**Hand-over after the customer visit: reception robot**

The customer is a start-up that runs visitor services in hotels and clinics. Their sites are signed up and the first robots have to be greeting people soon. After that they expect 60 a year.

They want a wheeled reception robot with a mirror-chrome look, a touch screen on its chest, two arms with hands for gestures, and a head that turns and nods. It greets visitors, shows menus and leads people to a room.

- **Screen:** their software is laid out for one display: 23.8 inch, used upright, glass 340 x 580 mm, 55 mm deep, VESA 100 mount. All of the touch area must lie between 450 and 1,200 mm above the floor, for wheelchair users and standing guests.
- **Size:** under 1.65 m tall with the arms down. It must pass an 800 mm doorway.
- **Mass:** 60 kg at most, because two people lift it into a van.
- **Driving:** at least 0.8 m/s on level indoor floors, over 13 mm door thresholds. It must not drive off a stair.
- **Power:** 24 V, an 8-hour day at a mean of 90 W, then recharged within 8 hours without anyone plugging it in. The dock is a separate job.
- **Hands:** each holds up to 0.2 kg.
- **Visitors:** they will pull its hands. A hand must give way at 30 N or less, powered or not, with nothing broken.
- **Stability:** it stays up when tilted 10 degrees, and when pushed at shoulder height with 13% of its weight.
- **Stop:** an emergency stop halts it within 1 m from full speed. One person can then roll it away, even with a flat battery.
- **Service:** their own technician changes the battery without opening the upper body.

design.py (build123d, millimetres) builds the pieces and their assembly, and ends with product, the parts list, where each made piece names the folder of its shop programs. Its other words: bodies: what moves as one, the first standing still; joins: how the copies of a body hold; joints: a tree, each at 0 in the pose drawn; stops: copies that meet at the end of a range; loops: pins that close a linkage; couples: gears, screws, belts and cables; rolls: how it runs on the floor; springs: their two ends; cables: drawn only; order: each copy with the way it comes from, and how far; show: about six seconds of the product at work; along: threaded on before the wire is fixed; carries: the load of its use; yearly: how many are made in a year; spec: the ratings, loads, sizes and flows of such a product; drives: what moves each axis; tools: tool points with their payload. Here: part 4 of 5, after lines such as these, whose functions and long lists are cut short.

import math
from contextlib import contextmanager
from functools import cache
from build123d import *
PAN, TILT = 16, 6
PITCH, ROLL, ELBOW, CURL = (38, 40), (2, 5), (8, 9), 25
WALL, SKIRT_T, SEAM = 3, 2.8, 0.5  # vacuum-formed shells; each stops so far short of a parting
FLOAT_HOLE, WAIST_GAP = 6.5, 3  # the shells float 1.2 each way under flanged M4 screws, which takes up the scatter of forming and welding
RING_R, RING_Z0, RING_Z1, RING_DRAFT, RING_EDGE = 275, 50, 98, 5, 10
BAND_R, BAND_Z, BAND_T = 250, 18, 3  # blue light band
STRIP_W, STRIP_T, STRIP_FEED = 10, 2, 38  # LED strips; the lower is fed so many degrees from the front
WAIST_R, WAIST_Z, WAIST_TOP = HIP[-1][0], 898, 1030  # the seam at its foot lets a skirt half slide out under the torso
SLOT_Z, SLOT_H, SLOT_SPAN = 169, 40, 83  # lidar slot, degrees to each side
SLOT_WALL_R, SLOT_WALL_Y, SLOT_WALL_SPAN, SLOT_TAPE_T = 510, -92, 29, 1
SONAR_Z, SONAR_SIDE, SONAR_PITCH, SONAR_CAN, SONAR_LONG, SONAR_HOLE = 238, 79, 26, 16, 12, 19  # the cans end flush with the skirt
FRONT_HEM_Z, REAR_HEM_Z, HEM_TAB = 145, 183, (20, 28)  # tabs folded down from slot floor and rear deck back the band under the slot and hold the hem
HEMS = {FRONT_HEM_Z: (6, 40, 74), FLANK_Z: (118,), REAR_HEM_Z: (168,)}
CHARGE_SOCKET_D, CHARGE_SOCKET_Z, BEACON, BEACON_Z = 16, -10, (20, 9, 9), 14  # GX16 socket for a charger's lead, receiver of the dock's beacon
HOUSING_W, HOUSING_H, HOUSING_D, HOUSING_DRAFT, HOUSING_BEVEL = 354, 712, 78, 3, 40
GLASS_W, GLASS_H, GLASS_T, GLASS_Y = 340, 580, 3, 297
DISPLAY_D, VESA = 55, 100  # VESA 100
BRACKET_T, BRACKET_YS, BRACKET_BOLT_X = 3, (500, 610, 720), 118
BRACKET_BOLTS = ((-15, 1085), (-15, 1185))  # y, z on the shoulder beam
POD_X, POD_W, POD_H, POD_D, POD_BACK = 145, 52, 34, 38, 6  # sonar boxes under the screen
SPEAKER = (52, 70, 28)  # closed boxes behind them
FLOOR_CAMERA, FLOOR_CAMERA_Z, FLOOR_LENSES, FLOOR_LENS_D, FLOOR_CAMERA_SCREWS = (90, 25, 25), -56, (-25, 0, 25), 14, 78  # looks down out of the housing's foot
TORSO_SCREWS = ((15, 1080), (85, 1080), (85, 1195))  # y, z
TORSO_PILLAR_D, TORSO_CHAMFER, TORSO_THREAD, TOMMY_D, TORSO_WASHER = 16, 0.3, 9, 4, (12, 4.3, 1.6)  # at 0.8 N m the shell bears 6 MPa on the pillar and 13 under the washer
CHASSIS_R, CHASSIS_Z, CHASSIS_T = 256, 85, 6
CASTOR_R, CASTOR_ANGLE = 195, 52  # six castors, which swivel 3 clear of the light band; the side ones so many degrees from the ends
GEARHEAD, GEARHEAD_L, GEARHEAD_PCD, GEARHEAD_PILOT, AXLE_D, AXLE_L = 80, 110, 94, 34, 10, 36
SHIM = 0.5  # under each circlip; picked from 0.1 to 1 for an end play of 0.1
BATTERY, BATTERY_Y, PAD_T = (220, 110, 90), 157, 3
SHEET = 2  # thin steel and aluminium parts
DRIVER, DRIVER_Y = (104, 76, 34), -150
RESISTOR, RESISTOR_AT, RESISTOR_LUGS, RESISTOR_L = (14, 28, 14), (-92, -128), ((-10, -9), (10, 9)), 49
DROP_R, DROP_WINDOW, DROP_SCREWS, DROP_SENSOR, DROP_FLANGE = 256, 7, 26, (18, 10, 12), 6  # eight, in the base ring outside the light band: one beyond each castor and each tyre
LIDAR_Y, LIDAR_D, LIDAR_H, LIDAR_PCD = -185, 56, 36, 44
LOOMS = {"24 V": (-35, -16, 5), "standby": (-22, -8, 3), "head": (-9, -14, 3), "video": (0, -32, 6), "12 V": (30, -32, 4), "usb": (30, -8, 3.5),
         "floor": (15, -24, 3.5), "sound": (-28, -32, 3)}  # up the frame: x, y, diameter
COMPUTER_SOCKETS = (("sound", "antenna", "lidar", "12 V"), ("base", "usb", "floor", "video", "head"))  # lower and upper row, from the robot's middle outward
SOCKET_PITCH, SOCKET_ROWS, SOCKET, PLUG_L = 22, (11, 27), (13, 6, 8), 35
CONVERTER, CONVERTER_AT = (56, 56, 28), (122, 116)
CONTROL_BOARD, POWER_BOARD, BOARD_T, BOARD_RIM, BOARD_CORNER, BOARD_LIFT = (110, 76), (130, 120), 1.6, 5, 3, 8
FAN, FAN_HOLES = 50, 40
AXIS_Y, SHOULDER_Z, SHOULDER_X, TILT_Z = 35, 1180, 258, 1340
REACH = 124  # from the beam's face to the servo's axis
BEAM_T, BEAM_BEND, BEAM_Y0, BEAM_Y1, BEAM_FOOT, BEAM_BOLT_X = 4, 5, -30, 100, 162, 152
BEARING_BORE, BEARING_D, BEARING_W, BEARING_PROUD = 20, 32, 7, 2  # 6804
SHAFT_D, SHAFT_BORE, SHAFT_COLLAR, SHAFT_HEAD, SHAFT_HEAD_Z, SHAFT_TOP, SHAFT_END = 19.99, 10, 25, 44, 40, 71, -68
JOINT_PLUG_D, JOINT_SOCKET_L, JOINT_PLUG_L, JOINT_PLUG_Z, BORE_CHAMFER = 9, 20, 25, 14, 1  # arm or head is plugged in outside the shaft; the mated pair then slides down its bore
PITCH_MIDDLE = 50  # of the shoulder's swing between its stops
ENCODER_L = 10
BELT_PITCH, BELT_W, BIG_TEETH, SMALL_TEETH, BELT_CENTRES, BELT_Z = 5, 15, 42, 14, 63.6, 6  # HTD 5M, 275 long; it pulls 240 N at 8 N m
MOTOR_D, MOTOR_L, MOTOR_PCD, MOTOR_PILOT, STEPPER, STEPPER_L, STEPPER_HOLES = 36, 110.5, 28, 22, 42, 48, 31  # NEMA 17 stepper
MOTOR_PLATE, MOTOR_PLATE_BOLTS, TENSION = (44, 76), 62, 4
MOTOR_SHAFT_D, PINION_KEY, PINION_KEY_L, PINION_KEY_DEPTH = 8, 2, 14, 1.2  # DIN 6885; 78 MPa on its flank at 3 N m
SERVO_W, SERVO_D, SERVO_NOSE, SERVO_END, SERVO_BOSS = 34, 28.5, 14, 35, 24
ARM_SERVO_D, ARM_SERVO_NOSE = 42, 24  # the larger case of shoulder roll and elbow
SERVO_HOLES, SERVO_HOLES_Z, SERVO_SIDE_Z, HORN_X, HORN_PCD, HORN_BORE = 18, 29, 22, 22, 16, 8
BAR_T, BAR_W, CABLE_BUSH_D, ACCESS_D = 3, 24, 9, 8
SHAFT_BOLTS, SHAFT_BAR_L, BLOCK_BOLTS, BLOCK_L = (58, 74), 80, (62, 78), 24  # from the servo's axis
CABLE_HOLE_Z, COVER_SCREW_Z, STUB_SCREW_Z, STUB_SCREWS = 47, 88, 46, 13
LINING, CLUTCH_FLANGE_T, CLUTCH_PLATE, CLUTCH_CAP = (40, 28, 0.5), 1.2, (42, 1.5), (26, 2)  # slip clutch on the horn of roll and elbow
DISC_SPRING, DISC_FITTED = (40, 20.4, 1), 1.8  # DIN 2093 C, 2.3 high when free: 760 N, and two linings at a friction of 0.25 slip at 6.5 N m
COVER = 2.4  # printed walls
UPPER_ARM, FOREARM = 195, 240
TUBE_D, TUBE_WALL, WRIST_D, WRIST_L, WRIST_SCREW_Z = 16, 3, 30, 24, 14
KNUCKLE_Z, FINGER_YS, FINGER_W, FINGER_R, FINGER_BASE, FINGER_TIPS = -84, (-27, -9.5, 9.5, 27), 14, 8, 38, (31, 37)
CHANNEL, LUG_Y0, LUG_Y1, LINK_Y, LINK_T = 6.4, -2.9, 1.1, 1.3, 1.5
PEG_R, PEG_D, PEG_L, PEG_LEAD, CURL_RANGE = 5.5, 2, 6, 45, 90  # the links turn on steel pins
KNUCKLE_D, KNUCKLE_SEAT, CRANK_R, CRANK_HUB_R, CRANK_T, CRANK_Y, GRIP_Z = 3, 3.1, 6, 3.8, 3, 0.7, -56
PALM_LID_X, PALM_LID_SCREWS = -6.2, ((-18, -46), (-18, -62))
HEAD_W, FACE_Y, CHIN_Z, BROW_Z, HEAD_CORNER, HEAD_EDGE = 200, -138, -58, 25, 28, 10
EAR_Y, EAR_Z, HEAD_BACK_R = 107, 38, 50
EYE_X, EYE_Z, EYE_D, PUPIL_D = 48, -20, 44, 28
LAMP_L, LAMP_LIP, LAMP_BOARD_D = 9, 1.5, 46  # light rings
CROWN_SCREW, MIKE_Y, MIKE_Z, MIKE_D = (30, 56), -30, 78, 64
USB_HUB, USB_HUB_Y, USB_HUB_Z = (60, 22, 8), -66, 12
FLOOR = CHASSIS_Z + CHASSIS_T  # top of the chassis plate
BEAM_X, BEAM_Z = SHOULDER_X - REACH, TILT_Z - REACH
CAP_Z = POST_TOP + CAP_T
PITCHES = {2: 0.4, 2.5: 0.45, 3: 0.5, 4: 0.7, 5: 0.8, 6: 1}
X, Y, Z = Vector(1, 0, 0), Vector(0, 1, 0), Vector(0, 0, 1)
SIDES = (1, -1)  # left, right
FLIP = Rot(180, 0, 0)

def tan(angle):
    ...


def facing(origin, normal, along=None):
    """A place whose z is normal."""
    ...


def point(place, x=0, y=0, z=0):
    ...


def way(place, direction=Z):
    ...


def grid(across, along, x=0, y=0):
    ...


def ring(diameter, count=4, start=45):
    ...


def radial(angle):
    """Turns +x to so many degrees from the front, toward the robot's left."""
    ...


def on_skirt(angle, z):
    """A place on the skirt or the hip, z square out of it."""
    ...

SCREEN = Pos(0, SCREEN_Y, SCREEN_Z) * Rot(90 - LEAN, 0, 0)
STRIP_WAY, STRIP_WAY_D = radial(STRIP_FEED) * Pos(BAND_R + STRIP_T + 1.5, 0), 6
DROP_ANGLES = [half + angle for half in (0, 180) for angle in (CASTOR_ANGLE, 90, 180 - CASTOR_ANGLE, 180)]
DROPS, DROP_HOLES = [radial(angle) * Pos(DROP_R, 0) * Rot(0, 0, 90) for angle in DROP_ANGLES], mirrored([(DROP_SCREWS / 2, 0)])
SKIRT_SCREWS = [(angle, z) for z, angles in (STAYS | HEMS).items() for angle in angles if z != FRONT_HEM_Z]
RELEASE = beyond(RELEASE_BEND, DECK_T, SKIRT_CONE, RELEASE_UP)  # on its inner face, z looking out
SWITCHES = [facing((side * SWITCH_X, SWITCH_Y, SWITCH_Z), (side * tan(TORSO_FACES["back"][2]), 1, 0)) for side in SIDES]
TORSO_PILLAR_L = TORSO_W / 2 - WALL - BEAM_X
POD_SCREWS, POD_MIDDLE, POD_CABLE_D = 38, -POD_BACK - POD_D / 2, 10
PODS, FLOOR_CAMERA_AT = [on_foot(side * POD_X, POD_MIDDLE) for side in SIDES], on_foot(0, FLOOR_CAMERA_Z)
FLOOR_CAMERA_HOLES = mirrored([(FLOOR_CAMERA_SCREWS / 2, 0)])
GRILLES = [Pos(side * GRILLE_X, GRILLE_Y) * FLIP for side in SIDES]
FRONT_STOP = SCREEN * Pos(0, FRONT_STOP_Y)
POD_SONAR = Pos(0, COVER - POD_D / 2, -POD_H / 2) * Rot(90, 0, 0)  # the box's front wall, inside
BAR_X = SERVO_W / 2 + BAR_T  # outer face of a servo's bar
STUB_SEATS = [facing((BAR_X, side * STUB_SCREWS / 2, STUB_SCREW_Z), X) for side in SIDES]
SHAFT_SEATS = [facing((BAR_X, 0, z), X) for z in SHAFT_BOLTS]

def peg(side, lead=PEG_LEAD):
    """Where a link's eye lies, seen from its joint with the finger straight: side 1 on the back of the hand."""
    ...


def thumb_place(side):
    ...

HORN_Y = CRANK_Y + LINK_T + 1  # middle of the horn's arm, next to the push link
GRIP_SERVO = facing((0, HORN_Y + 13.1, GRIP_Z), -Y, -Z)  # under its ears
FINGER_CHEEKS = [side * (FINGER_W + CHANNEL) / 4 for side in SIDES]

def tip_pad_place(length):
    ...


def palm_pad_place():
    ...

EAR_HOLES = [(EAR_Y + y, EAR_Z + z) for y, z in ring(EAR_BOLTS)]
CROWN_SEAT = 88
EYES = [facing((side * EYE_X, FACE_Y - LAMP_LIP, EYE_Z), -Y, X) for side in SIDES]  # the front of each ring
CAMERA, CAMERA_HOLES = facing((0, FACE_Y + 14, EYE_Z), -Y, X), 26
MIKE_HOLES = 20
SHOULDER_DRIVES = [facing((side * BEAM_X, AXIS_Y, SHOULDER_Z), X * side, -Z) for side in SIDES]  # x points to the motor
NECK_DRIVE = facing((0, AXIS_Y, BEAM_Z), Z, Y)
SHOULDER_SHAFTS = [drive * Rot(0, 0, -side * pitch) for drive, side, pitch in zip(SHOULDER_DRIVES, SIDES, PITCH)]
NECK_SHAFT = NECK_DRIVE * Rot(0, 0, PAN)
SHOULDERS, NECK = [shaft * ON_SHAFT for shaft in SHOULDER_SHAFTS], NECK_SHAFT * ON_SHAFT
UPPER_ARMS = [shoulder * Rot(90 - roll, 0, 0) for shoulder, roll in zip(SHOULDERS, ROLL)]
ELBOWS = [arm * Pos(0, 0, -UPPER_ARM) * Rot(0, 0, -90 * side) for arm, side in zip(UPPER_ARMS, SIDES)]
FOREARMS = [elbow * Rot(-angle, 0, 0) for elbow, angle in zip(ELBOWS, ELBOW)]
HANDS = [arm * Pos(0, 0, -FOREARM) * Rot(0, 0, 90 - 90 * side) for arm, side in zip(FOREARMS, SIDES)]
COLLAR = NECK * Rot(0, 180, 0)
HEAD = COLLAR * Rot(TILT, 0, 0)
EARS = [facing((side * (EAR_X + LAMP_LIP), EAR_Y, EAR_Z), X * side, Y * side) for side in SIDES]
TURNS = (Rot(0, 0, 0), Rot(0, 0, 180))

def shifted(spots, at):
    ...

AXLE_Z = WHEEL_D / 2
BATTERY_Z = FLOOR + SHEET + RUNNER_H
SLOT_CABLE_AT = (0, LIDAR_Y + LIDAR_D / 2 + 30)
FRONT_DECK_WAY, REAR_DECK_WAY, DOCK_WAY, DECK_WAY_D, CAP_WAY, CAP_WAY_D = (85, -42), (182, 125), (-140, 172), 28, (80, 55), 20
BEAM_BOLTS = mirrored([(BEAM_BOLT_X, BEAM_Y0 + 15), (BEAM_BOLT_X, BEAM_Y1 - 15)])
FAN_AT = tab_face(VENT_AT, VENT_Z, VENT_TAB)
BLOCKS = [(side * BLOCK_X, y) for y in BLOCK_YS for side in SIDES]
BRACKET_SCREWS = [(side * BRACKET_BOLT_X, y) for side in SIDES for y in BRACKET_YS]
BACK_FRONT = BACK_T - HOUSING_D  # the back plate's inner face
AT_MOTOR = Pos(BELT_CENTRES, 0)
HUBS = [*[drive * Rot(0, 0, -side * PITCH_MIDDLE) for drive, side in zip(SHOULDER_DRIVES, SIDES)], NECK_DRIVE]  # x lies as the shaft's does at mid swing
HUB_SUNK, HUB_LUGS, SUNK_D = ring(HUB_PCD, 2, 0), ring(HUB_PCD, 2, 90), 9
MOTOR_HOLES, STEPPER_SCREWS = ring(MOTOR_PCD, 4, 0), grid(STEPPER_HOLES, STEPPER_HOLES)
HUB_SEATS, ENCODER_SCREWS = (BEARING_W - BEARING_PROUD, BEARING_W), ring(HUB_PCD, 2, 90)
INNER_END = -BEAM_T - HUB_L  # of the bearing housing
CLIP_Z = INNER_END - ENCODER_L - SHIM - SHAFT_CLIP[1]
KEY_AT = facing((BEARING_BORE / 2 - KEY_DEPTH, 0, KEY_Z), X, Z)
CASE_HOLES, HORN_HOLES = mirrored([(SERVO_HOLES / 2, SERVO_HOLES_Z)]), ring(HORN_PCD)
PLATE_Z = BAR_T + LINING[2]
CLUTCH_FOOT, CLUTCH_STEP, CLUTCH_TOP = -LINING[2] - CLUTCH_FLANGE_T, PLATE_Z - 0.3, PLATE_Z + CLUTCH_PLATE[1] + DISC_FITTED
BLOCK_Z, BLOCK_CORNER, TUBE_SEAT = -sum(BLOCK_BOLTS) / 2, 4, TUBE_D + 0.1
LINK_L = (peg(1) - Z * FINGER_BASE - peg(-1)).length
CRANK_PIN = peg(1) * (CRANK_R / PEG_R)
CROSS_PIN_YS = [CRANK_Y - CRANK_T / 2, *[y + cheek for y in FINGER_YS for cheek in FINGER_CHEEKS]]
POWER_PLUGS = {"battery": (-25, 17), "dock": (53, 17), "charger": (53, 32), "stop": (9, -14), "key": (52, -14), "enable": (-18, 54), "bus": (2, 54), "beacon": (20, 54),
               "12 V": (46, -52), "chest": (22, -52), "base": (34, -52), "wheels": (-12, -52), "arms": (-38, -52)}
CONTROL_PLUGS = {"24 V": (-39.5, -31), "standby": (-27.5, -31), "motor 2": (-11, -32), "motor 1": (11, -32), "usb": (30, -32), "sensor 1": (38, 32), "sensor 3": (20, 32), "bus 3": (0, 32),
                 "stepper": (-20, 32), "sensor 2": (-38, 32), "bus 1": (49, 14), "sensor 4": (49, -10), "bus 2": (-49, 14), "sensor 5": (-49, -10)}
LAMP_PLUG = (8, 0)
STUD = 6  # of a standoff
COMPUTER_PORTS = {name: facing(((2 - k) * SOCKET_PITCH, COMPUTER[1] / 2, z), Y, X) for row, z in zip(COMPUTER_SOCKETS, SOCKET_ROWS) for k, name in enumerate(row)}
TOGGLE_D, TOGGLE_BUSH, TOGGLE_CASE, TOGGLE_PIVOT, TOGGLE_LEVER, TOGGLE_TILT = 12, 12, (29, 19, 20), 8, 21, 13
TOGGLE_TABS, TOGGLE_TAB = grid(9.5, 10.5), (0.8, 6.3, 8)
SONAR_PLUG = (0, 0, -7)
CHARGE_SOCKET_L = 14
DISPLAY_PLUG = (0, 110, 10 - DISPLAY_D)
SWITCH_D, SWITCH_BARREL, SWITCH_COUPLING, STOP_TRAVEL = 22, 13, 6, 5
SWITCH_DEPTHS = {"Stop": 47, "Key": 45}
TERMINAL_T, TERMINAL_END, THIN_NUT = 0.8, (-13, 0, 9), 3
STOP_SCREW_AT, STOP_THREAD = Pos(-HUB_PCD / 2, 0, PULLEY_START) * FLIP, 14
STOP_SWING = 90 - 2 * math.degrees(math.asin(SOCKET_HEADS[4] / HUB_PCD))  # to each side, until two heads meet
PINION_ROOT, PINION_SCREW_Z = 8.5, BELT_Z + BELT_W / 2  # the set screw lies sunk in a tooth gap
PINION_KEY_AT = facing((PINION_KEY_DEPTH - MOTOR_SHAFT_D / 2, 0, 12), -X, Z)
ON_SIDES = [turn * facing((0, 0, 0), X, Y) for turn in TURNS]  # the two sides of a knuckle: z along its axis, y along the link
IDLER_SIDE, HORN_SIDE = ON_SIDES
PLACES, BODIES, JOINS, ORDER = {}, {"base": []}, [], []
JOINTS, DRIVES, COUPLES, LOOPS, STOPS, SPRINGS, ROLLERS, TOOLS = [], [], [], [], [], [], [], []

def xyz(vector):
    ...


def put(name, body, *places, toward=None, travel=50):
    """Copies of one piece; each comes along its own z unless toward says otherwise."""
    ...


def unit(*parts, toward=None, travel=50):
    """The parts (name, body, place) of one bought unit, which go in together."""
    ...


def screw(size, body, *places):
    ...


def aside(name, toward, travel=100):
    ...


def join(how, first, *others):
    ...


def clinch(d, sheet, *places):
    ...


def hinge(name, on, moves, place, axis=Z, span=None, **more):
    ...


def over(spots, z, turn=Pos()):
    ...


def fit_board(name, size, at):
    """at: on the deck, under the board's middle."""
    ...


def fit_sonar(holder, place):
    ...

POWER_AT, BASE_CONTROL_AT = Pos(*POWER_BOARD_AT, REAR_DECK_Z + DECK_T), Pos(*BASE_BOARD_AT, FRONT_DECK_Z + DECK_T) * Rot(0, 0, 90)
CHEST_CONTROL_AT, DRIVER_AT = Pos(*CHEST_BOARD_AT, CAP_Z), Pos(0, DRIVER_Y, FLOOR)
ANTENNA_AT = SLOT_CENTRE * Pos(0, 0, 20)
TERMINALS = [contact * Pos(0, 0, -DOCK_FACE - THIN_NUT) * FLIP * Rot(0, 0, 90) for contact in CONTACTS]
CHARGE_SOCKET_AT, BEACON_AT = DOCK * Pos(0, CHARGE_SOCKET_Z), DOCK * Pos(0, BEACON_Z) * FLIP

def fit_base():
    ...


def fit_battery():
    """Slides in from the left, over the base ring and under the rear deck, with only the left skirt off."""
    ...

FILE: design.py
def fit_belt_drive(name, link, drive, hub, shaft, gear_motor, span):
    """Bearing housing, hollow shaft, encoder, end stops, motor and 3:1 belt of a shoulder or the neck."""
    out, pinion, motor_at = way(drive), f"{link} pinion", drive * AT_MOTOR
    with aside(f"{link} bearings", -out, 30):
        housing = put("Bearing housing", "base", hub * Pos(0, 0, -BEAM_T))
        put("Bearing spacer", link, shaft * Pos(0, 0, INNER_END + BEARING_W))
        for z, toward in ((-BEAM_T - HUB_SEATS[0], out), (INNER_END, -out)):
            outer, _ = unit(("Bearing outer ring", "base", drive * Pos(0, 0, z)), ("Bearing inner ring", link, shaft * Pos(0, 0, z)), toward=toward, travel=12)
            join("press", outer, housing)
        reader, magnet = unit(("Encoder reader", "base", hub * Pos(0, 0, INNER_END)), ("Encoder ring", link, shaft * Pos(0, 0, INNER_END)), toward=-out, travel=15)
        screw("M3x10", "base", *[hub * spot for spot in over(ENCODER_SCREWS, INNER_END - 4, FLIP)])
    put("Sunk screw M4x12", "base", *[hub * spot for spot in over(HUB_SUNK, 0)], travel=16)
    lugs = screw("M4x12", "base", *[hub * spot for spot in over(HUB_LUGS, 0)])
    with aside(f"{link} shaft", out, 80):
        spindle = put("Joint shaft", link, shaft)
        put("Pulley key", link, shaft * KEY_AT, travel=10)
        big = put("Big pulley", link, shaft, toward=-out, travel=100)
        stop = screw("M4x12", link, shaft * STOP_SCREW_AT)
    join("glue", magnet, spindle)  # retaining compound
    put("Shaft shim", link, shaft * Pos(0, 0, INNER_END - ENCODER_L - SHIM), toward=-out, travel=8)
    join("snap", put("Shaft circlip", link, shaft * Pos(0, 0, CLIP_Z + 0.05), toward=-out, travel=8), spindle)
    put("Joint socket", link, shaft * Pos(0, 0, JOINT_PLUG_Z), toward=-out, travel=100)  # goes through the bore ahead of its lead
    kind, holes, flat = ("Shoulder", MOTOR_HOLES, MOTOR_SHAFT_D / 2 - 0.5) if gear_motor else ("Neck", STEPPER_SCREWS, 2)
    with aside(f"{link} motor", out, 130):  # takes its belt in with it, over the shaft's head and onto the big pulley; the slots then tension it
        put("Motor plate", "base", motor_at)
        motor = unit((f"{kind} motor", "base", motor_at), (f"{kind} motor shaft", pinion, motor_at), toward=-out, travel=30)
        screw("M3x6", "base", *[motor_at * spot for spot in over(holes, SHEET)])
        if gear_motor:
            put("Pinion key", pinion, motor_at * PINION_KEY_AT, travel=6)
        small = put(f"{kind} pinion", pinion, motor_at, travel=30)
        put("Set screw M3x5", pinion, motor_at * facing((flat + 5, 0, PINION_SCREW_Z), X), travel=10)
        belt = put("Belt", "base", drive, toward=[way(drive, X) * BELT_CENTRES, out * 30])
    screw("M4x8", "base", *[motor_at * Pos(0, side * MOTOR_PLATE_BOLTS / 2, SHEET) for side in SIDES])
    axis = -X if gear_motor else Z
    hinge(name, "base", link, Pos(drive.position), axis, span)
    STOPS.extend({"joint": name, "at": end, "between": [stop, lug]} for end, lug in zip(span, lugs[:: round(axis.dot(out))]))
    hinge(pinion, "base", pinion, motor_at)
    COUPLES.append({"follows": pinion, "drive": name, "between": [small, big], "belt": belt})
    return motor


def fit_servo(kind, bar, body, knuckle, link, horn, parts=("output", "idler")):
    """A bus servo between its two bars; its turning parts belong to the next link."""
    case, output, *_ = unit((kind, body, knuckle), *[(f"{kind} {part}", link, horn) for part in parts])
    for side in ON_SIDES:
        put(bar, body, knuckle * side * Pos(0, 0, SERVO_W / 2), travel=10)
        screw("M2.5x8", body, *[knuckle * side * spot for spot in over(CASE_HOLES, BAR_X)])
    return [case, output]


@contextmanager
def on_shaft(name, body, knuckle):
    """An arm or the head is built on the bench. The socket is drawn out of the shaft on its slack and plugged in the open;
    as the limb slides on, with its covers on, its short lead pushes the pair back down the bore."""
    with aside(name, -way(knuckle), 70):
        yield
        put("Joint plug", body, knuckle * Pos(0, 0, REACH - JOINT_PLUG_Z) * FLIP, toward=way(knuckle), travel=30)
    screw("M4x10", body, *[knuckle * turn * seat for turn in TURNS for seat in SHAFT_SEATS])


def fit_fork(body, frame):
    idler, horn = [frame * side * Pos(0, 0, HORN_X) for side in (IDLER_SIDE, HORN_SIDE)]
    join("glue", put("Fork bar", body, idler), *put("Cable bush", body, *[idler * Pos(0, -z, BAR_T) for z in (0, CABLE_HOLE_Z)], travel=8))
    screw("M2.5x8", body, *[idler * spot for spot in over(HORN_HOLES, BAR_T)])
    put("Clutch hub", body, horn, travel=10)
    with aside(f"{body} clutch bar", way(horn), 15):
        join("glue", put("Clutch bar", body, horn), *put("Clutch lining", body, horn * FLIP, horn * Pos(0, 0, BAR_T), travel=5))
    for name, z in (("Pressure plate", PLATE_Z), ("Disc spring", CLUTCH_TOP - DISC_FITTED), ("Clutch cap", CLUTCH_TOP)):
        put(name, body, horn * Pos(0, 0, z), travel=10)
    screw("M2.5x14", body, *[horn * spot for spot in over(HORN_HOLES, CLUTCH_TOP + CLUTCH_CAP[1])])


def close_limb(cover, body, frame, second_screw, seat):
    screw("M4x10", body, *[frame * side * Pos(0, -z, HORN_X + BAR_T) for side in ON_SIDES for z in BLOCK_BOLTS])
    for turn, side in zip(TURNS, ON_SIDES):
        put(cover, body, frame * turn, toward=way(frame * side), travel=40)
        screw("M3x6", body, frame * side * Pos(0, -COVER_SCREW_Z, HORN_X + BAR_T + 3))
        screw(second_screw, body, frame * side * Pos(0, *seat))


def tip_angle(curl):
    """How far the crossed link bends a finger's tip."""
    span = peg(-1, PEG_LEAD - curl) + Z * FINGER_BASE
    swing = math.acos((span.length**2 + PEG_R**2 - LINK_L**2) / (2 * PEG_R * span.length))
    return PEG_LEAD - math.degrees(math.atan2(span.Z, span.X) - swing)


def fit_hand(side, hand, at):
    body, fingers, horn_body, rod = f"{hand} forearm", f"{hand} fingers", f"{hand} finger horn", f"{hand} push link"
    knuckle, sideways, palmar = at * Pos(0, 0, KNUCKLE_Z) * Rot(0, CURL, 0), way(at, Y), way(at, -X)
    crank_pin = knuckle * Pos(CRANK_PIN)
    horn_pin = at * Pos(0, 0, GRIP_Z) * Rot(0, CURL, 0) * Pos(CRANK_PIN)
    arm_still = {f"{hand} {axis}": 0 for axis in ("shoulder pitch", "shoulder roll", "elbow")}
    palm = put(f"{hand.title()} palm", body, at)
    pegs = [at * facing(peg(-1) + (0, y - PEG_L / 2, KNUCKLE_Z), Y) for y in FINGER_YS]
    join("glue", palm, *put("Link pin", body, *pegs, toward=[sideways * 5, way(at, -Z) * 20]))
    with aside(f"{hand} grip", palmar, 40):
        servo = unit(("Finger servo", body, at * GRIP_SERVO), ("Finger servo horn", horn_body, at * GRIP_SERVO * Rot(0, 0, 90 + PEG_LEAD - CURL)))
        put("Push link", rod, facing(point(horn_pin, y=CRANK_Y + 0.1), sideways, way(at, -Z)), toward=-sideways, travel=6)
        with aside(f"{hand} crank", -sideways, 8):
            crank = put("Finger crank", fingers, knuckle * Pos(0, CRANK_Y))
            join("weld", crank, put("Crank pin", fingers, crank_pin * facing((0, CRANK_Y + LINK_T + 0.2 - 4, 0), Y), travel=6))  # by laser, from the back
    join("glue", servo[0], palm)  # a dab of silicone in its nest
    lid = put("Palm lid", body, at, toward=palmar, travel=20)
    screw("2.2x9.5", body, *[at * facing((PALM_LID_X - 3, y, z), -X) for y, z in PALM_LID_SCREWS])
    join("glue", put("Palm pad", body, at * palm_pad_place(), travel=5), lid)
    bases = []
    for number, y in enumerate(FINGER_YS, 1):
        tip_body, link_body, base = f"{hand} finger tip {number}", f"{hand} finger link {number}", knuckle * Pos(0, y)
        tip = base * Pos(0, 0, -FINGER_BASE) * Rot(0, tip_angle(CURL), 0)
        start, end = at * Pos(peg(-1) + (0, y + LINK_Y, KNUCKLE_Z)), tip * Pos(peg(1) + Y * LINK_Y)
        with aside(tip_body, [sideways * 2.2, way(base, -Z) * 40]):
            long = abs(y) < FINGER_YS[-1]
            end_joints = put("Long finger tip" if long else "Short finger tip", tip_body, tip)
            join("glue", end_joints, put("Link pin", tip_body, tip * facing(peg(1) - Y * PEG_L / 2, Y), travel=8))
            join("glue", end_joints, put("Tip pad", tip_body, tip * tip_pad_place(FINGER_TIPS[long]), travel=5))
            put("Finger link", link_body, facing(start.position, sideways, end.position - start.position), travel=8)
        bases.append(put("Finger base", fingers, base, toward=way(base, X), travel=30))
        join("glue", bases[-1], put("Finger pin", fingers, base * facing((0, -FINGER_W / 2, -FINGER_BASE), Y), travel=16))
        hinge(tip_body, fingers, tip_body, tip, Y)
        hinge(link_body, body, link_body, start, Y)
        LOOPS.append({"between": [link_body, tip_body], "at": xyz(end.position), "axis": xyz(sideways)})
    shaft = put("Knuckle shaft", fingers, knuckle * facing((0, 0, 0), Y, X), travel=80)
    crank_seat, *finger_seats = [knuckle * facing((0, y, 0), X) for y in CROSS_PIN_YS]
    cross_pins = [put("Crank cross pin", fingers, crank_seat, travel=12), *put("Finger cross pin", fingers, *finger_seats, travel=16)]
    for pin, hub in zip(cross_pins, [crank, *[base for base in bases for _ in FINGER_CHEEKS]]):
        join("press", pin, shaft, hub)
    join("glue", put("Thumb", body, at * thumb_place(-side), travel=12), palm)
    hinge(f"{hand} grip", body, horn_body, at * Pos(0, HORN_Y, GRIP_Z), Y, (-CURL, CURL_RANGE - CURL), after=arm_still)
    hinge(rod, horn_body, rod, horn_pin, Y)
    hinge(fingers, body, fingers, knuckle, Y)
    LOOPS.append({"between": [rod, fingers], "at": xyz(crank_pin.position), "axis": xyz(sideways)})
    DRIVES.append({"joint": f"{hand} grip", "by": servo, "rated": 0.13, "peak": 0.37, "speed": 90})  # 1.4 N at the tips; between the silicone pads that carries 2.2 N
    TOOLS.append({"on": palm, "at": xyz(point(at, -14, 0, GRIP_Z)), "payload_kg": 0.2})


# Roll and elbow have one motor of 0.012 N m continuous, and gears of half efficiency that bear 9 N m; at 9,000 rpm they turn 77 and 108 degrees a second.
# Their clutches pass 6.5 N m, which a tug of 13 N sideways or 22 N forward on the palm reaches, with or without power.
SERVO_RATING, ELBOW_SERVO_RATING, ROLL_SERVO_RATING = {"rated": 0.7, "peak": 3.3}, {"rated": 3, "peak": 6.5}, {"rated": 4.2, "peak": 6.5}


def fit_arm(k, hand):
    side, shoulder, upper, fore = SIDES[k], f"{hand} shoulder", f"{hand} upper arm", f"{hand} forearm"
    roll_servo = fit_servo("Roll servo", "Shaft bar", shoulder, SHOULDERS[k], upper, UPPER_ARMS[k])
    for turn in TURNS:
        put("Shoulder cover", shoulder, SHOULDERS[k] * turn, toward=way(SHOULDERS[k] * turn, X))
        screw("M3x6", shoulder, *[SHOULDERS[k] * turn * seat * Pos(0, 0, 3) for seat in STUB_SEATS])
    fit_fork(upper, UPPER_ARMS[k])
    with aside(upper, -way(UPPER_ARMS[k]), 60):
        elbow_servo = fit_servo("Elbow servo", "Upper arm bar", upper, ELBOWS[k], fore, FOREARMS[k])
        put("Arm block", upper, UPPER_ARMS[k] * Pos(0, 0, BLOCK_Z), travel=40)
        screw("M4x10", upper, *[ELBOWS[k] * face * Pos(0, UPPER_ARM - z, BAR_X) for face in ON_SIDES for z in BLOCK_BOLTS])
    close_limb("Upper arm cover", upper, UPPER_ARMS[k], "M3x8", (SERVO_SIDE_Z - UPPER_ARM, ARM_SERVO_D / 2 + 3))
    fit_fork(fore, FOREARMS[k])
    with aside(fore, -way(FOREARMS[k]), 60):
        fit_hand(side, hand, HANDS[k])
        put("Forearm tube", fore, FOREARMS[k] * Pos(0, 0, 2 - FOREARM), travel=30)
        put("Arm block", fore, FOREARMS[k] * Pos(0, 0, BLOCK_Z), travel=40)
        put("Set screw M4x8", fore, *[FOREARMS[k] * facing((0, TUBE_D / 2 + 8, -z), Y) for z in BLOCK_BOLTS], travel=12)
    close_limb("Forearm cover", fore, FOREARMS[k], "M3x12", (WRIST_SCREW_Z - FOREARM, WRIST_D / 2 + 2))
    hinge(f"{hand} shoulder roll", shoulder, upper, SHOULDERS[k], -X, (-ROLL[k], 60 - ROLL[k]))
    hinge(f"{hand} elbow", upper, fore, ELBOWS[k], -X, (-ELBOW[k], 105 - ELBOW[k]))
    DRIVES.append({"joint": f"{hand} shoulder roll", "by": roll_servo, **ROLL_SERVO_RATING, "speed": 60})
    DRIVES.append({"joint": f"{hand} elbow", "by": elbow_servo, **ELBOW_SERVO_RATING, "speed": 90})


def fit_switch(kind, name, at, shell):
    """A stop button or the key switch, in a shell that a plate backs."""
    join("glue", put("Switch plate", "base", at * Pos(0, 0, -WALL) * FLIP, travel=20), shell)
    switch = unit((f"{kind} switch", "base", at), (f"{kind} switch knob", f"{name} knob", at))
    put("Switch nut", "base", at * Pos(0, 0, -WALL - SHEET) * FLIP, travel=20)
    put(f"{kind} switch contacts", "base", at, toward=-way(at), travel=20)
    if kind == "Stop":
        JOINTS.append({"name": f"{name} button", "type": "slide", "on": "base", "moves": f"{name} knob", "at": xyz(at.position), "axis": xyz(way(at)), "range": [-STOP_TRAVEL, 0], "holds_by": switch})
    else:
        hinge(name, "base", f"{name} knob", at, Z, (0, 90), holds_by=switch)


def fit_screen():
    with aside("screen", -Y, 150):
        housing, into, back = put("Screen housing", "base", SCREEN), way(SCREEN), way(SCREEN, -Z)
        for pod in PODS:
            with aside(f"sonar box {len(PLACES.get('Sonar box', [])) + 1}", way(SCREEN * pod, -Z), 20):
                fit_sonar(put("Sonar box", "base", SCREEN * pod), SCREEN * pod * POD_SONAR * Pos(0, -2, COVER - SONAR_LONG + 0.5))
            screw("2.9x9.5", "base", *[SCREEN * pod * Pos(side * POD_SCREWS / 2, 6, WALL) for side in SIDES])
        join("glue", housing, *put("Loudspeaker", "base", *[SCREEN * grille * Pos(0, 0, WALL) for grille in GRILLES], travel=80))  # on its adhesive gasket
        fit_switch("Stop", "front stop", FRONT_STOP, housing)
        put("Floor camera", "base", SCREEN * FLOOR_CAMERA_AT * Pos(0, 0, WALL), toward=[way(SCREEN * FLOOR_CAMERA_AT) * 10, back * 50])
        screw("M3x8", "base", *[SCREEN * FLOOR_CAMERA_AT * spot for spot in over(FLOOR_CAMERA_HOLES, 0, FLIP)])
        join("glue", housing, *put("Screw block", "base", *[SCREEN * Pos(x, y, BACK_FRONT) * TURNS[x < 0] for x, y in BLOCKS], toward=back))  # methacrylate, which bonds to plating
        with aside("back plate", back, 50):
            clinch(5, put("Back plate", "base", SCREEN * Pos(0, 0, -HOUSING_D)), *[SCREEN * spot for spot in over(BRACKET_SCREWS, BACK_FRONT)])
        screw("3.5x13", "base", *[SCREEN * spot for spot in over(BLOCKS, -HOUSING_D, FLIP)])
        vesa = grid(VESA, VESA, 0, GLASS_Y)
        put("Display spacer", "base", *[SCREEN * spot for spot in over(vesa, BACK_FRONT)], travel=90)
        unit(*[(name, "base", SCREEN * Pos(0, GLASS_Y)) for name in ("Display case", "Display panel")], toward=into, travel=70)
        screw("M4x30", "base", *[SCREEN * spot for spot in over(vesa, -HOUSING_D, FLIP)])
        for hand in ("Left", "Right"):
            put(f"{hand} screen bracket", "base", SCREEN, toward=back)
        screw("M5x8", "base", *[SCREEN * spot for spot in over(BRACKET_SCREWS, -HOUSING_D - BRACKET_T, FLIP)])
    screw("M6x12", "base", *[facing((side * (BEAM_X + BRACKET_T), y, z), X * side) for side in SIDES for y, z in BRACKET_BOLTS])


def fit_skirt(side, hand):
    """Goes on last, and carries no leads: its screws free a half, and with it battery, fuses and decks."""
    hook_at = on_skirt(side * HEMS[FRONT_HEM_Z][0], FRONT_HEM_Z) * TURNS[side < 0]
    with aside(f"{hand} skirt half", X * side, 300):
        join("glue", put(f"{hand} skirt", "base", Pos()), put("Band hook", "base", hook_at, toward=-way(hook_at), travel=20))  # methacrylate
    put("Flanged screw M4x8", "base", *[on_skirt(side * angle, z) for angle, z in SKIRT_SCREWS], travel=12)  # 0.4 N m, which is 14 MPa under the flange

def fit_body():
    pillar_seats = {side: [facing((side * BEAM_X, y, z), X * side) for y, z in TORSO_SCREWS] for side in SIDES}
    fit_board("Control board", CONTROL_BOARD, CHEST_CONTROL_AT)
    with aside("beam", Z, 100):
        clinch(6, put("Shoulder beam", "base", Pos(0, 0, BEAM_Z)), *[facing((side * (BEAM_X - BEAM_T), y, z), X * -side) for side in SIDES for y, z in BRACKET_BOLTS])
        motor = fit_belt_drive("head pan", "neck", NECK_DRIVE, HUBS[2], NECK_SHAFT, False, (-STOP_SWING - PAN, STOP_SWING - PAN))
        DRIVES.append({"joint": "head pan", "by": motor, "rated": 0.8, "peak": 1.5, "speed": 60})  # 0.55 N m x 3 x 0.95 holding, half of it running
        for k, hand in enumerate(("left", "right")):
            span = [PITCH_MIDDLE - PITCH[k] + swing for swing in (-STOP_SWING, STOP_SWING)]
            motor = fit_belt_drive(f"{hand} shoulder pitch", f"{hand} shoulder", SHOULDER_DRIVES[k], HUBS[k], SHOULDER_SHAFTS[k], True, span)
            DRIVES.append({"joint": f"{hand} shoulder pitch", "by": motor, "rated": 8, "peak": 8.5, "speed": 60})  # 3 N m x 3 x 0.95 at the driver's limit of 1.7 A
        put("Set screw M4x12", "base", *[seat * Pos(0, 0, 12 - BEAM_T) for side in SIDES for seat in pillar_seats[side]], travel=8)
    screw("M6x12", "base", *over(BEAM_BOLTS, CAP_Z + BEAM_T))
    fit_screen()
    for side, hand, at, kind in zip(SIDES, ("Left", "Right"), SWITCHES, ("Stop", "Key")):
        seats = pillar_seats[side]
        put("Torso pillar", "base", *seats, travel=12)
        with aside(f"{hand} torso", X * side, 200):
            shell = put(f"{hand} torso", "base", SCREEN)
            join("glue", put(f"{hand} waist", "base", Pos(0, 0, WAIST_Z + WAIST_GAP / 2) * Rot(0, 0, side * 90), toward=X * -side, travel=130), shell)  # methacrylate
            fit_switch(kind, kind.lower(), at, shell)
        put("Torso washer", "base", *[seat * Pos(0, 0, TORSO_PILLAR_L + WALL) for seat in seats], travel=5)
        screw("M4x10", "base", *[seat * Pos(0, 0, TORSO_PILLAR_L + WALL + TORSO_WASHER[2]) for seat in seats])


def fit_lamp(light, cap, at, board_travel):
    ring_copy = put(light, "head", at, travel=15)
    put(cap, "head", at, travel=15)
    put("Lamp board", "head", at * Pos(0, 0, -LAMP_L - BOARD_T), toward=-way(at), travel=board_travel)
    screw("2.9x9.5", "head", at * Pos(0, 0, -LAMP_L - BOARD_T) * FLIP)
    return ring_copy


USB_HUB_AT = facing((HEAD_W / 2 - COVER, USB_HUB_Y, USB_HUB_Z), -X, Y)


def fit_head():
    servo = fit_servo("Joint servo", "Shaft bar", "neck", NECK, "head", HEAD, ["output"])
    for turn in TURNS:
        put("Neck collar", "neck", COLLAR * turn, toward=way(COLLAR * turn, X), travel=70)
        screw("M3x6", "neck", *[COLLAR * turn * FLIP * seat * Pos(0, 0, 3) for seat in STUB_SEATS])
    shells = []
    for side, hand, turn, ear in zip(SIDES, ("Left", "Right"), TURNS, EARS):
        out = way(HEAD, X * side)
        put("Head bar", "head", HEAD * ON_SIDES[0] * Pos(0, 0, side * (HORN_X + BAR_T / 2) - BAR_T / 2), toward=out, travel=20)
        screw("M2.5x8", "head", *[HEAD * turn * ON_SIDES[0] * spot for spot in over(HORN_HOLES, HORN_X + BAR_T)])
        with aside(f"{hand} shell", out, 110):
            shells.append(put(f"{hand} head shell", "head", HEAD))
            if hand == "Left":
                join("glue", put("USB hub", "head", HEAD * USB_HUB_AT, travel=110), shells[0])  # foam tape
        screw("M3x8", "head", *[HEAD * facing((side * (HORN_X + BAR_T + 4), y, z), X * side) for y, z in EAR_HOLES])
        with aside(f"{hand} ear", out, 25):
            join("glue", fit_lamp("Ear ring", "Ear cap", HEAD * ear, 10), shells[-1])  # transfer tape
    with aside("face", way(HEAD, -Y), 40):
        join("glue", put("Face panel", "head", HEAD), *shells)  # transfer tape
        for eye in EYES:
            fit_lamp("Eye ring", "Pupil", HEAD * eye, 30)
        put("Camera", "head", HEAD * CAMERA, toward=way(HEAD, Y), travel=30)
        screw("2.2x6.5", "head", *[HEAD * CAMERA * Pos(side * CAMERA_HOLES / 2, 0, -BOARD_T) * FLIP for side in SIDES])
    with aside("crown", way(HEAD), 50):
        put("Crown", "head", HEAD)
        put("Microphones", "head", HEAD * Pos(0, MIKE_Y, MIKE_Z), toward=way(HEAD, -Z))
        screw("2.2x6.5", "head", *[HEAD * Pos(side * MIKE_HOLES, MIKE_Y, MIKE_Z - BOARD_T) * FLIP for side in SIDES])
    screw("2.9x13", "head", *[HEAD * Pos(side * CROWN_SCREW[0], CROWN_SCREW[1], CROWN_SEAT + 3) for side in SIDES])
    hinge("head tilt", "neck", "head", HEAD, X, (-15 - TILT, 15 - TILT))
    DRIVES.append({"joint": "head tilt", "by": servo, **SERVO_RATING, "speed": 45})


fit_base()
fit_body()
for k, hand in enumerate(("left", "right")):
    with on_shaft(f"{hand} arm", f"{hand} shoulder", SHOULDERS[k]):
        fit_arm(k, hand)
with on_shaft("whole head", "neck", NECK):
    fit_head()
fit_battery()
for skirt in zip(SIDES, ("Left", "Right")):
    fit_skirt(*skirt)


# ---------------------------------------------------------------- Cables

CABLES, PAIR, RISE = [], "red black", object()


def to(**coordinates):
    """The next corner of a cable: the last one with these coordinates changed."""
    return lambda last: Vector(*[coordinates.get(name, value) for name, value in zip("xyz", last)])


def lead(d, colours, start, *course, body="base"):
    """A cable from one socket over corners to another; a name in the course is the body that carries what follows.
    One colour is a sheathed cable of several cores, more are single wires side by side, d wide together."""
    *course, end = course
    corners, radius = [(body, start.position)], 3.2 * d
    for item in course:
        if isinstance(item, str):
            body = item
        else:
            last = corners[-1][1]
            corners.append((body, item(last) if callable(item) else last + way(start) * item if isinstance(item, int) else Vector(item)))
    before = point(end, z=max(radius + 0.5, (corners[-1][1] - end.position).dot(way(end))))
    corners += [(body, before)] * ((before - corners[-1][1]).length > 0.1) + [(body, end.position)]
    beside = way(start, X)
    through = [(corners[0][0], start.position, way(start), beside)]
    for (_, last), (on, corner), (_, onward) in zip(corners, corners[1:], corners[2:]):
        come, go = (corner - last).normalized(), (onward - corner).normalized()
        back = radius * tan(come.get_angle(go) / 2)
        through.append((on, corner - come * back, come, beside))
        beside -= (come + go) * (beside.dot(go) / (1 + come.dot(go)))  # turns with the bend
        through += [(on, corner + go * back, go, beside)] * (back > 0.5)
    through.append((body, end.position, -way(end), beside))
    wires = colours.split()
    for k, colour in enumerate(wires):
        shift = d * (k - (len(wires) - 1) / 2) / len(wires)
        CABLES.append({"d": d / len(wires), "finish": f"{colour} rubber", "through": [[on, xyz(spot + side * shift), xyz(heading)] for on, spot, heading, side in through]})


def loom(name, colours, start, *course):
    """One of the cables that climb the frame; RISE in the course is the corner under its place in the comb."""
    x, y, d = LOOMS[name]
    lead(d, colours, start, *[to(x=x, y=y) if item is RISE else item for item in course])


def plugs(at, spots):
    return {name: at * Pos(*spot, BOARD_LIFT + BOARD_T) for name, spot in spots.items()}


def sockets(name, size):
    """The row of sockets of a cased unit, by the distance from its middle."""
    return lambda x: PLACES[name][0] * facing((x, size[1] / 2 + 4, size[2] / 2 - 2), Y)


power, base_io, chest_io = plugs(POWER_AT, POWER_PLUGS), plugs(BASE_CONTROL_AT, CONTROL_PLUGS), plugs(CHEST_CONTROL_AT, CONTROL_PLUGS)
computer, driver = {name: PLACES["Computer"][0] * port for name, port in COMPUTER_PORTS.items()}, sockets("Wheel driver", DRIVER)
twelve, amplifier = sockets("Converter", CONVERTER), sockets("Amplifier", CONVERTER)
sonars = [place * Pos(*SONAR_PLUG) * FLIP for place in PLACES["Sonar"]]
OVER_BOARD, OVER_CAP = CAP_Z + 28, CAP_Z + 44  # heights at which cables cross in the chest
UNDER_SPIDER, UNDER_SLOT = 296, 146  # and in the base


def lane(name):
    """The corner behind a socket of the computer, beyond the plug; each lead turns a little further back than its inner neighbour."""
    row = next(row for row in COMPUTER_SOCKETS if name in row)
    return point(computer[name], z=PLUG_L + 15 + 5 * row.index(name))


def from_computer(name, *course):
    """A loom that slants up from the computer to its place in the comb."""
    loom(name, "black", computer[name], lane(name), (*LOOMS[name][:2], UNDER_SPIDER), *course)


def wire_supply():
    x, y = REAR_DECK_WAY
    lead(7, PAIR, facing((BATTERY[0] / 2, y + 3, BATTERY_Z + 35), X), to(x=x), to(z=262), to(x=60, y=156), to(x=10), power["battery"])
    lead(3, "grey", facing((BATTERY[0] / 2, y - 7, BATTERY_Z + 60), X), to(x=x), to(z=274), to(x=150, y=0), base_io["bus 2"])
    from_dock = [(3, colour, terminal * Pos(*TERMINAL_END), power["dock"] * Pos(side * 2.5, 0)) for side, colour, terminal in zip(SIDES, ("black", "red"), TERMINALS)]
    from_dock += [(5, PAIR, CHARGE_SOCKET_AT * Pos(0, 0, -CHARGE_SOCKET_L) * FLIP, power["charger"]), (2.5, "white", BEACON_AT * Pos(0, 0, BEACON[2]), power["beacon"])]
    lanes = ((240, 143, 258), (231, 143, 264), (232, 120, 252), (235.5, 144, 246))  # y behind the battery, z there, z over the deck
    for (d, colours, start, end), (x, y), (behind, low, high) in zip(from_dock, shifted(ring(11), DOCK_WAY), lanes):
        lead(d, colours, start, to(y=behind), to(x=-88), (x - 8, y + 32, low), to(x=x, y=y), to(z=high), end)
    lead(3, "grey", power["bus"], to(z=254), to(x=78, y=150), to(x=104, y=30), base_io["bus 1"])
    brake_in, enable_in, brake_out, enable_out = [RELEASE * Pos(x, y, -TOGGLE_CASE[2] - TOGGLE_TAB[2]) * FLIP for x, y in TOGGLE_TABS]
    resistor = lambda side: facing((RESISTOR_AT[0], RESISTOR_AT[1] + side * RESISTOR_L / 2, FLOOR + RESISTOR[2] / 2), Y * side)
    lead(2.5, "yellow", power["enable"], to(z=240), (-30, 180, 256), point(enable_in, z=34), enable_in)
    for colour, tab, x in (("yellow", enable_out, -11), ("orange", brake_out, 11)):
        lead(2.5, colour, tab, 14, (x, 150, 280), to(y=58), to(z=UNDER_SLOT), to(y=-84), to(z=FLOOR + 15), driver(x))
    lead(2.5, "orange", brake_in, 14, (-70, 150, 280), to(y=70), to(z=158), to(y=-60), to(x=RESISTOR_AT[0], y=-88), to(z=FLOOR + RESISTOR[2] / 2), resistor(1))
    lead(2.5, "orange", resistor(-1), 12, to(z=135), (-40, -92, 135), to(z=FLOOR + 15), driver(-40))
    for side, name, switch, low in zip(SIDES, ("stop", "key"), SWITCHES, (288, 300)):
        lead(4, "grey", switch * Pos(0, 0, -SWITCH_DEPTHS[name.title()]) * FLIP, 18, (side * CAP_WAY[0], CAP_WAY[1], OVER_BOARD), to(z=low), to(x=side * 70, y=120), power[name])
    lead(6, PAIR, power["wheels"], to(z=245), to(x=0, y=58), to(z=UNDER_SLOT), to(y=-84), to(z=FLOOR + 15), driver(0))
    loom("24 V", PAIR, power["arms"], to(z=262), to(x=-8, y=84), to(y=40), RISE, to(z=OVER_BOARD), chest_io["24 V"])
    loom("standby", PAIR, power["chest"], to(z=280), to(x=14, y=40), RISE, to(z=OVER_BOARD), chest_io["standby"])
    lead(3, PAIR, power["base"], to(z=272), to(x=22, y=84), to(y=30), to(x=135, y=-150), base_io["24 V"])
    lead(4, PAIR, power["12 V"], to(z=250), to(x=104, y=62), to(z=221), twelve(18))
    lead(4, PAIR, twelve(8), to(y=lane("12 V").Y), lane("12 V"), computer["12 V"])
    lead(3, PAIR, twelve(-10), to(y=8), to(x=20, z=224), amplifier(20))
    lead(3, PAIR, FAN_AT * facing((0, FAN / 2, -5), Y), to(z=285), to(x=140, y=68), to(z=221), twelve(-18))


def wire_base():
    for side, hand in zip(SIDES, ("left", "right")):
        lead(5, "black", Pos(side * 62, 15, AXLE_Z + GEARHEAD / 2), to(z=138), to(x=side * 22), "base", to(y=-86), to(z=FLOOR + 15), driver(side * 22), body=f"{hand} swing arm")
    x, y = FRONT_DECK_WAY
    drop_plug = lambda k, x: DROPS[k] * Pos(x, 0, RING_Z0 + WALL + DROP_SENSOR[2])
    in_ring = lambda angle, radius=DROP_R: point(radial(angle), radius, 0, CHASSIS_Z - 8)
    lead(3, "grey", base_io["bus 3"], to(z=244), to(x=x - 6, y=y - 5), to(z=130), to(x=76, y=-96), to(x=40, y=-96), to(z=FLOOR + 15), driver(40))
    down = in_ring(CASTOR_ANGLE - 7, CHASSIS_R + 7)
    lead(2.5, "white", base_io["sensor 3"], to(z=238), to(x=x + 5, y=y - 5), to(z=155), (down.X, down.Y, 128), down, drop_plug(0, -4))
    for k, (start, end) in enumerate(zip(DROP_ANGLES, DROP_ANGLES[1:])):
        lead(2.5, "white", drop_plug(k, 4), to(z=down.Z), in_ring((start + end) / 2), drop_plug(k + 1, -4))
    outside = STRIP_WAY * Pos(5.5, 0)
    lead(3, PAIR, base_io["motor 1"], to(z=250), to(x=x + 5, y=y + 5), to(z=145), point(outside, z=128), to(z=CHASSIS_Z - 10), point(STRIP_WAY, z=RING_Z0 + 6), STRIP_WAY * Pos(0, 0, RING_Z0 - 5))
    lead(3, PAIR, base_io["motor 2"], to(z=256), to(x=x - 5, y=y + 6), to(z=156), to(x=50, y=-40), to(x=14, y=-46), to(x=5, y=SLOT_CABLE_AT[1] + 5), to(z=SLOT_Z + 9), facing((5, SLOT_WALL_Y - STRIP_T, SLOT_Z + 9), -Y))
    lead(3.5, "black", facing((-4, LIDAR_Y + LIDAR_D / 2, SLOT_Z + 9), Y), to(y=SLOT_CABLE_AT[1]), to(z=152), to(y=-40), to(z=lane("lidar").Z), to(y=lane("lidar").Y), lane("lidar"), computer["lidar"])
    lead(1.2, "black", ANTENNA_AT * facing((-13.5, BAND_T + 0.7 - SLOT_WALL_R, 7), Y), 20, to(z=lane("antenna").Z), to(y=lane("antenna").Y), lane("antenna"), computer["antenna"])
    lead(2.5, "white", sonars[0], 9, to(z=262), base_io["sensor 5"])
    lead(2.5, "white", sonars[1], 30, base_io["sensor 4"])
    lead(2.5, "white", sonars[2], 12, to(z=264), (0, -125, 264), base_io["sensor 2"])
    lead(2.5, "white", sonars[3], 12, (74, 216, 240), (80, 150, 242), (84, 30, 240), base_io["sensor 1"])
    lead(3.5, "black", computer["base"], lane("base"), (100, -4, 264), base_io["usb"])
    lead(3, "black", computer["sound"], lane("sound"), to(x=-20, z=224), amplifier(-20))


def wire_chest():
    display = lambda x: SCREEN * Pos(0, GLASS_Y) * facing((x, *DISPLAY_PLUG[1:]), Y)
    from_computer("video", to(z=OVER_CAP), point(display(0), z=215), display(0))
    loom("12 V", PAIR, twelve(-1), to(y=40), to(z=UNDER_SPIDER), RISE, to(z=OVER_CAP), point(display(30), z=215), display(30))
    from_computer("usb", to(z=OVER_BOARD), chest_io["usb"])
    floor_camera = SCREEN * FLOOR_CAMERA_AT * facing((FLOOR_CAMERA[0] / 2, 0, WALL + FLOOR_CAMERA[2] / 2), X)
    from_computer("floor", to(z=OVER_CAP), *[point(SCREEN, x, y, -48) for x, y in ((15, 622), (105, 540))], point(floor_camera, z=60), floor_camera)
    speaker = lambda k, y: SCREEN * GRILLES[k] * Pos(0, y, WALL + SPEAKER[2])
    loom("sound", PAIR, amplifier(0), 36, (*LOOMS["sound"][:2], UNDER_SPIDER), to(z=OVER_CAP), point(SCREEN, -28, 622, -50), point(speaker(1, 10), z=18), speaker(1, 10))
    lead(3, PAIR, speaker(1, -10), 24, speaker(0, -10))  # behind the front stop button
    back_stop = Pos(0, 0, 12) * SWITCHES[0] * Pos(0, 0, -SWITCH_DEPTHS["Stop"]) * FLIP
    lead(4, "grey", FRONT_STOP * Pos(0, 0, -SWITCH_DEPTHS["Stop"]) * FLIP, 16, to(x=68), (68, 56, 1146), point(back_stop, z=20), back_stop)  # over the shoulder motor
    for k, side in enumerate(SIDES):
        pod = SCREEN * PODS[k]
        lead(3.5, "black", facing((side * (BEAM_X - MOTOR_L), AXIS_Y - 8, SHOULDER_Z - BELT_CENTRES), X * -side), to(x=side * 11), (side * 11, 18, OVER_BOARD), chest_io[f"motor {k + 1}"])
        lead(2.5, "white", HUBS[k] * Pos(23, 0, INNER_END - 9) * FLIP, 12, (side * 61, 82, 1150), (side * 38, 82, 1110), chest_io[f"sensor {k + 1}"])
        run = [point(SCREEN, side * x, y, -56) for x, y in ((POD_X, 9), (POD_X, 480), (70, 560), (70, 600))]
        lead(2.5, "white", sonars[4 + k], point(pod, 0, 8, -POD_H / 2 - 2), point(pod, 0, 8, 8), *run, (side * 66, 0, OVER_BOARD), chest_io[f"sensor {k + 4}"])
    lead(3.5, "black", NECK_DRIVE * AT_MOTOR * facing((0, STEPPER / 2, 6 - STEPPER_L), Y), 14, to(z=1150), (-20, 82, 1110), chest_io["stepper"])
    lead(2.5, "white", NECK_DRIVE * Pos(23, 0, INNER_END - 9) * FLIP, 16, (20, 82, 1115), chest_io["sensor 3"])


def joint_socket(shaft, y=0):
    """The two ends of the mated pair. The lead to the inner end hangs in a loop in the chest, whose 100 mm of slack let the socket out of the shaft."""
    return shaft * Pos(0, y, JOINT_PLUG_Z - JOINT_SOCKET_L) * FLIP, shaft * Pos(0, y, JOINT_PLUG_Z + JOINT_PLUG_L)


def wire_arm(k, hand):
    upper, fore = f"{hand} upper arm", f"{hand} forearm"
    inner, outer = joint_socket(SHOULDER_SHAFTS[k])
    lead(4, "grey", chest_io[f"bus {k + 1}"], to(z=SHOULDER_Z - 36), to(y=-22), to(z=SHOULDER_Z), to(y=AXIS_Y), f"{hand} shoulder", inner)
    lead(4, "grey", outer, SHOULDERS[k] * Pos(0, 0, SERVO_END), body=f"{hand} shoulder")
    for body, frame, end in ((upper, UPPER_ARMS[k], ELBOWS[k] * Pos(0, 0, SERVO_END)), (fore, FOREARMS[k], HANDS[k] * GRIP_SERVO * Pos(-13, 0, 6.8))):
        course = [point(frame, x, 0, z) for x, z in ((HORN_X + 6.5, 2), (HORN_X + 6.5, -CABLE_HOLE_Z - 2), (0, -CABLE_HOLE_Z - 2))]
        lead(3, "red black yellow green" if body == fore else "grey", frame * facing((HORN_X - 4, 0, 2), X), *course, *[point(HANDS[k], 0, -1.5, GRIP_Z + 13)] * (body == fore), end, body=body)


def wire_head():
    bore = lambda y: point(NECK_SHAFT, 0, y, SHAFT_END - 16)
    hub = lambda x: HEAD * USB_HUB_AT * Pos(x, 0, USB_HUB[2])
    (bus_in, bus_out), (usb_in, usb_out) = joint_socket(NECK_SHAFT, -2.2), joint_socket(NECK_SHAFT, 2.2)
    lead(3.5, "grey", chest_io["bus 3"], to(z=OVER_BOARD), to(y=128), to(z=bore(0).Z), bore(-2.2), "neck", bus_in)
    lead(3.5, "grey", bus_out, NECK_SHAFT * Pos(0, -2.2, REACH - SERVO_END) * FLIP, body="neck")
    from_computer("head", to(z=OVER_BOARD), to(y=-54), to(z=bore(0).Z), bore(2.2), "neck", usb_in)
    beside = [point(NECK_SHAFT, x, 2.2, z) for x, z in ((0, SHAFT_TOP + 10), (-26, SHAFT_TOP + 14), (-26, REACH))]
    lead(3, "black", usb_out, *beside, "head", point(HEAD, 12, USB_HUB_Y + 24, USB_HUB_Z), hub(24), body="neck")
    lead(2.5, "black", hub(0), point(HEAD, 0, USB_HUB_Y, USB_HUB_Z), point(HEAD, 0, MIKE_Y, 30), HEAD * Pos(0, MIKE_Y, MIKE_Z - 6) * FLIP, body="head")
    lead(2.5, "black", hub(-16), 30, point(HEAD, 0, -95, EYE_Z), HEAD * CAMERA * Pos(0, 0, -7) * FLIP, body="head")
    for side, eye, ear, eye_port, ear_port in zip(SIDES, EYES, EARS, (-24, -8), (16, 8)):
        board = lambda lamp: HEAD * lamp * Pos(*LAMP_PLUG, -LAMP_L - BOARD_T) * FLIP
        lead(3, PAIR, hub(eye_port), 16, point(board(eye), z=22), board(eye), body="head")
        lead(3, PAIR, hub(ear_port), point(HEAD, side * 66, USB_HUB_Y + ear_port, USB_HUB_Z), point(HEAD, side * 66, EAR_Y - 40, EAR_Z), point(board(ear), z=31), board(ear), body="head")


wire_supply()
wire_base()
wire_chest()
wire_arm(0, "left")
wire_arm(1, "right")
wire_head()

# ---------------------------------------------------------------- The pieces


def made(folder, material, finish, **more):
    return {"folder": folder, "material": material, "finish": finish, **more}


def bought(name, finish, grams, threads=None, **more):
    return {"bought": name, "finish": finish, "grams": grams, **({"threads": threads} if threads else {}), **more}


def tapped(d, depth, mouths):
    return [{"male": False, "d": d, "pitch": PITCHES[d], "from": xyz(mouth.position), "to": xyz(point(mouth, z=-depth))} for mouth in mouths]


def servo_threads(deep):
    flanks = tapped(2.5, 7, [side * spot for side in ON_SIDES for spot in over(CASE_HOLES, SERVO_W / 2)])
    return flanks + tapped(3, 6, [facing((0, side * deep / 2, SERVO_SIDE_Z), Y * side) for side in SIDES])


def standoff(d, length, grams):
    stud = {"male": True, "d": d, "pitch": PITCHES[d], "from": [0, 0, 0], "to": [0, 0, 3 - d - STUD]}
    return bought(f"male-female hexagon standoff M{d} x {length}", "nickel", grams, [stud, *tapped(d, min(length - 2, 10), [Pos(0, 0, length)])], material="brass C360")


CASTOR_NAME = "swivel castor, top plate 60 x 60 x 2.5, 65 x 20 rubber, offset 16, 85 high, 40 kg"
WHEEL_MOTOR_NAME = "brushless gear motor 24 V 60 W 3.8 A, 3000 rpm, 80 mm gearhead 25:1, Hall encoder"
WHEEL_NAME = "drive wheel 150 x 40, rubber on aluminium, keyed bore 10"
GEAR_MOTOR_NAME = "brushed gear motor 24 V 1.7 A with 36 mm planetary gearbox 100:1 and Hall encoder, 60 rpm, 3 N m, keyed shaft 8 on two ball bearings for 280 N side load"
STEPPER_NAME = "NEMA 17 stepper motor 42 x 48, 0.85 A winding, D shaft 5, 0.55 N m"
ENCODER_NAME = "absolute magnetic ring encoder 5 V, bore 20, 14 bit"
SERVO_NAME = "RS-485 bus servo 24 V 0.7 A, 353:1, 0.7 N m rated, 3.3 N m stall, absolute encoder"
ELBOW_SERVO_NAME = "RS-485 bus servo 24 V 1.4 A, 500:1, 3 N m rated, 9 N m peak, current control, free hollow idler, absolute encoder"
ROLL_SERVO_NAME = "RS-485 bus servo 24 V 1 A, 700:1, 4.2 N m rated, 9 N m peak, current control, free hollow idler, absolute encoder"
FINGER_SERVO_NAME = "RS-485 coreless micro servo 5 V 20 g, metal gears, 0.37 N m stall, with pin horn"
DISPLAY_NAME = "open-frame touch display 23.8 inch, 1920 x 1080, 12 V 25 W, VESA 100"
STOP_NAME = "mushroom emergency stop switch for a 22 mm hole, latching, twist to release, 24 V 3 A, two NC contacts"
KEY_NAME = "key switch 22 mm, two positions, 1 NO"
SWITCH_THREAD = [{"male": True, "d": SWITCH_D, "pitch": 1.5, "from": [0, 0, 0], "to": [0, 0, -SWITCH_BARREL]}]
TOGGLE_NAME = "toggle switch M12, on-off, DPST, 10 A"
JOINT_PLUG_NAME = "keyed push-pull inline connector, 8 poles, 3 A, 9 across"
IDLER_THREADS, HORN_THREADS = [tapped(2.5, 7, [side * spot for spot in over(HORN_HOLES, HORN_X)]) for side in ON_SIDES]

# "chrome" is plating on the ABS shells, and a sprayed mirror lacquer on the PA12 covers
PIECES = {
    "Chassis plate": made("chassis_plate", "mild steel S235", "black paint"),
    "Left swing arm": made("left_swing_arm", "mild steel S235", "black paint"),
    "Right swing arm": made("right_swing_arm", "mild steel S235", "black paint"),
    "Pivot pin": made("pivot_pin", "mild steel S235", "steel"),
    "Pivot block": made("pivot_block", "aluminium 6061-T6", "aluminium"),
    "Spring guide": made("spring_guide", "free-cutting steel 11SMnPb30", "zinc steel"),
    "Wheel spring": made("wheel_spring", "spring steel", "steel"),
    "Battery tray": made("battery_tray", "aluminium 5052-H32", "aluminium"),
    "Battery strap": made("battery_strap", "aluminium 5052-H32", "aluminium"),
    "Battery pad": made("battery_pad", "foam", "black foam"),
    "Frame foot": made("frame_foot", "mild steel S235", "black paint"),
    "Post": made("post", "mild steel S235", "black paint"),
    "Lower spider": made("lower_spider", "mild steel S235", "black paint"),
    "Upper spider": made("upper_spider", "mild steel S235", "black paint"),
    "Hip spider": made("hip_spider", "mild steel S235", "black paint"),
    "Loom comb": made("loom_comb", "foam", "black foam"),
    "Cap plate": made("cap_plate", "mild steel S235", "black paint"),
    "Base ring": made("base_ring", "ABS", "chrome"),
    "Light band": made("light_band", "acrylic", "#2a18f0 plastic"),
    "Slot floor": made("slot_floor", "aluminium 5052-H32", "#2a18f0 paint"),
    "Slot wall": made("slot_wall", "acrylic", "#2a18f0 plastic"),
    "Front deck": made("front_deck", "aluminium 5052-H32", "aluminium"),
    "Rear deck": made("rear_deck", "aluminium 5052-H32", "aluminium"),
    "Power board": made("power_board", "FR4", "green plastic"),
    "Control board": made("control_board", "FR4", "green plastic"),
    "Shoulder beam": made("shoulder_beam", "aluminium 5052-H32", "aluminium"),
    "Bearing housing": made("bearing_housing", "aluminium 6061-T6", "aluminium"),
    "Bearing spacer": made("bearing_spacer", "aluminium 6061-T6", "aluminium"),
    "Joint shaft": made("joint_shaft", "aluminium 7075-T6", "aluminium"),
    "Motor plate": made("motor_plate", "mild steel S235", "zinc steel"),
    "Left skirt": made("left_skirt", "ABS", "chrome"),
    "Right skirt": made("right_skirt", "ABS", "chrome"),
    "Band hook": made("band_hook", "PA12", "black plastic"),
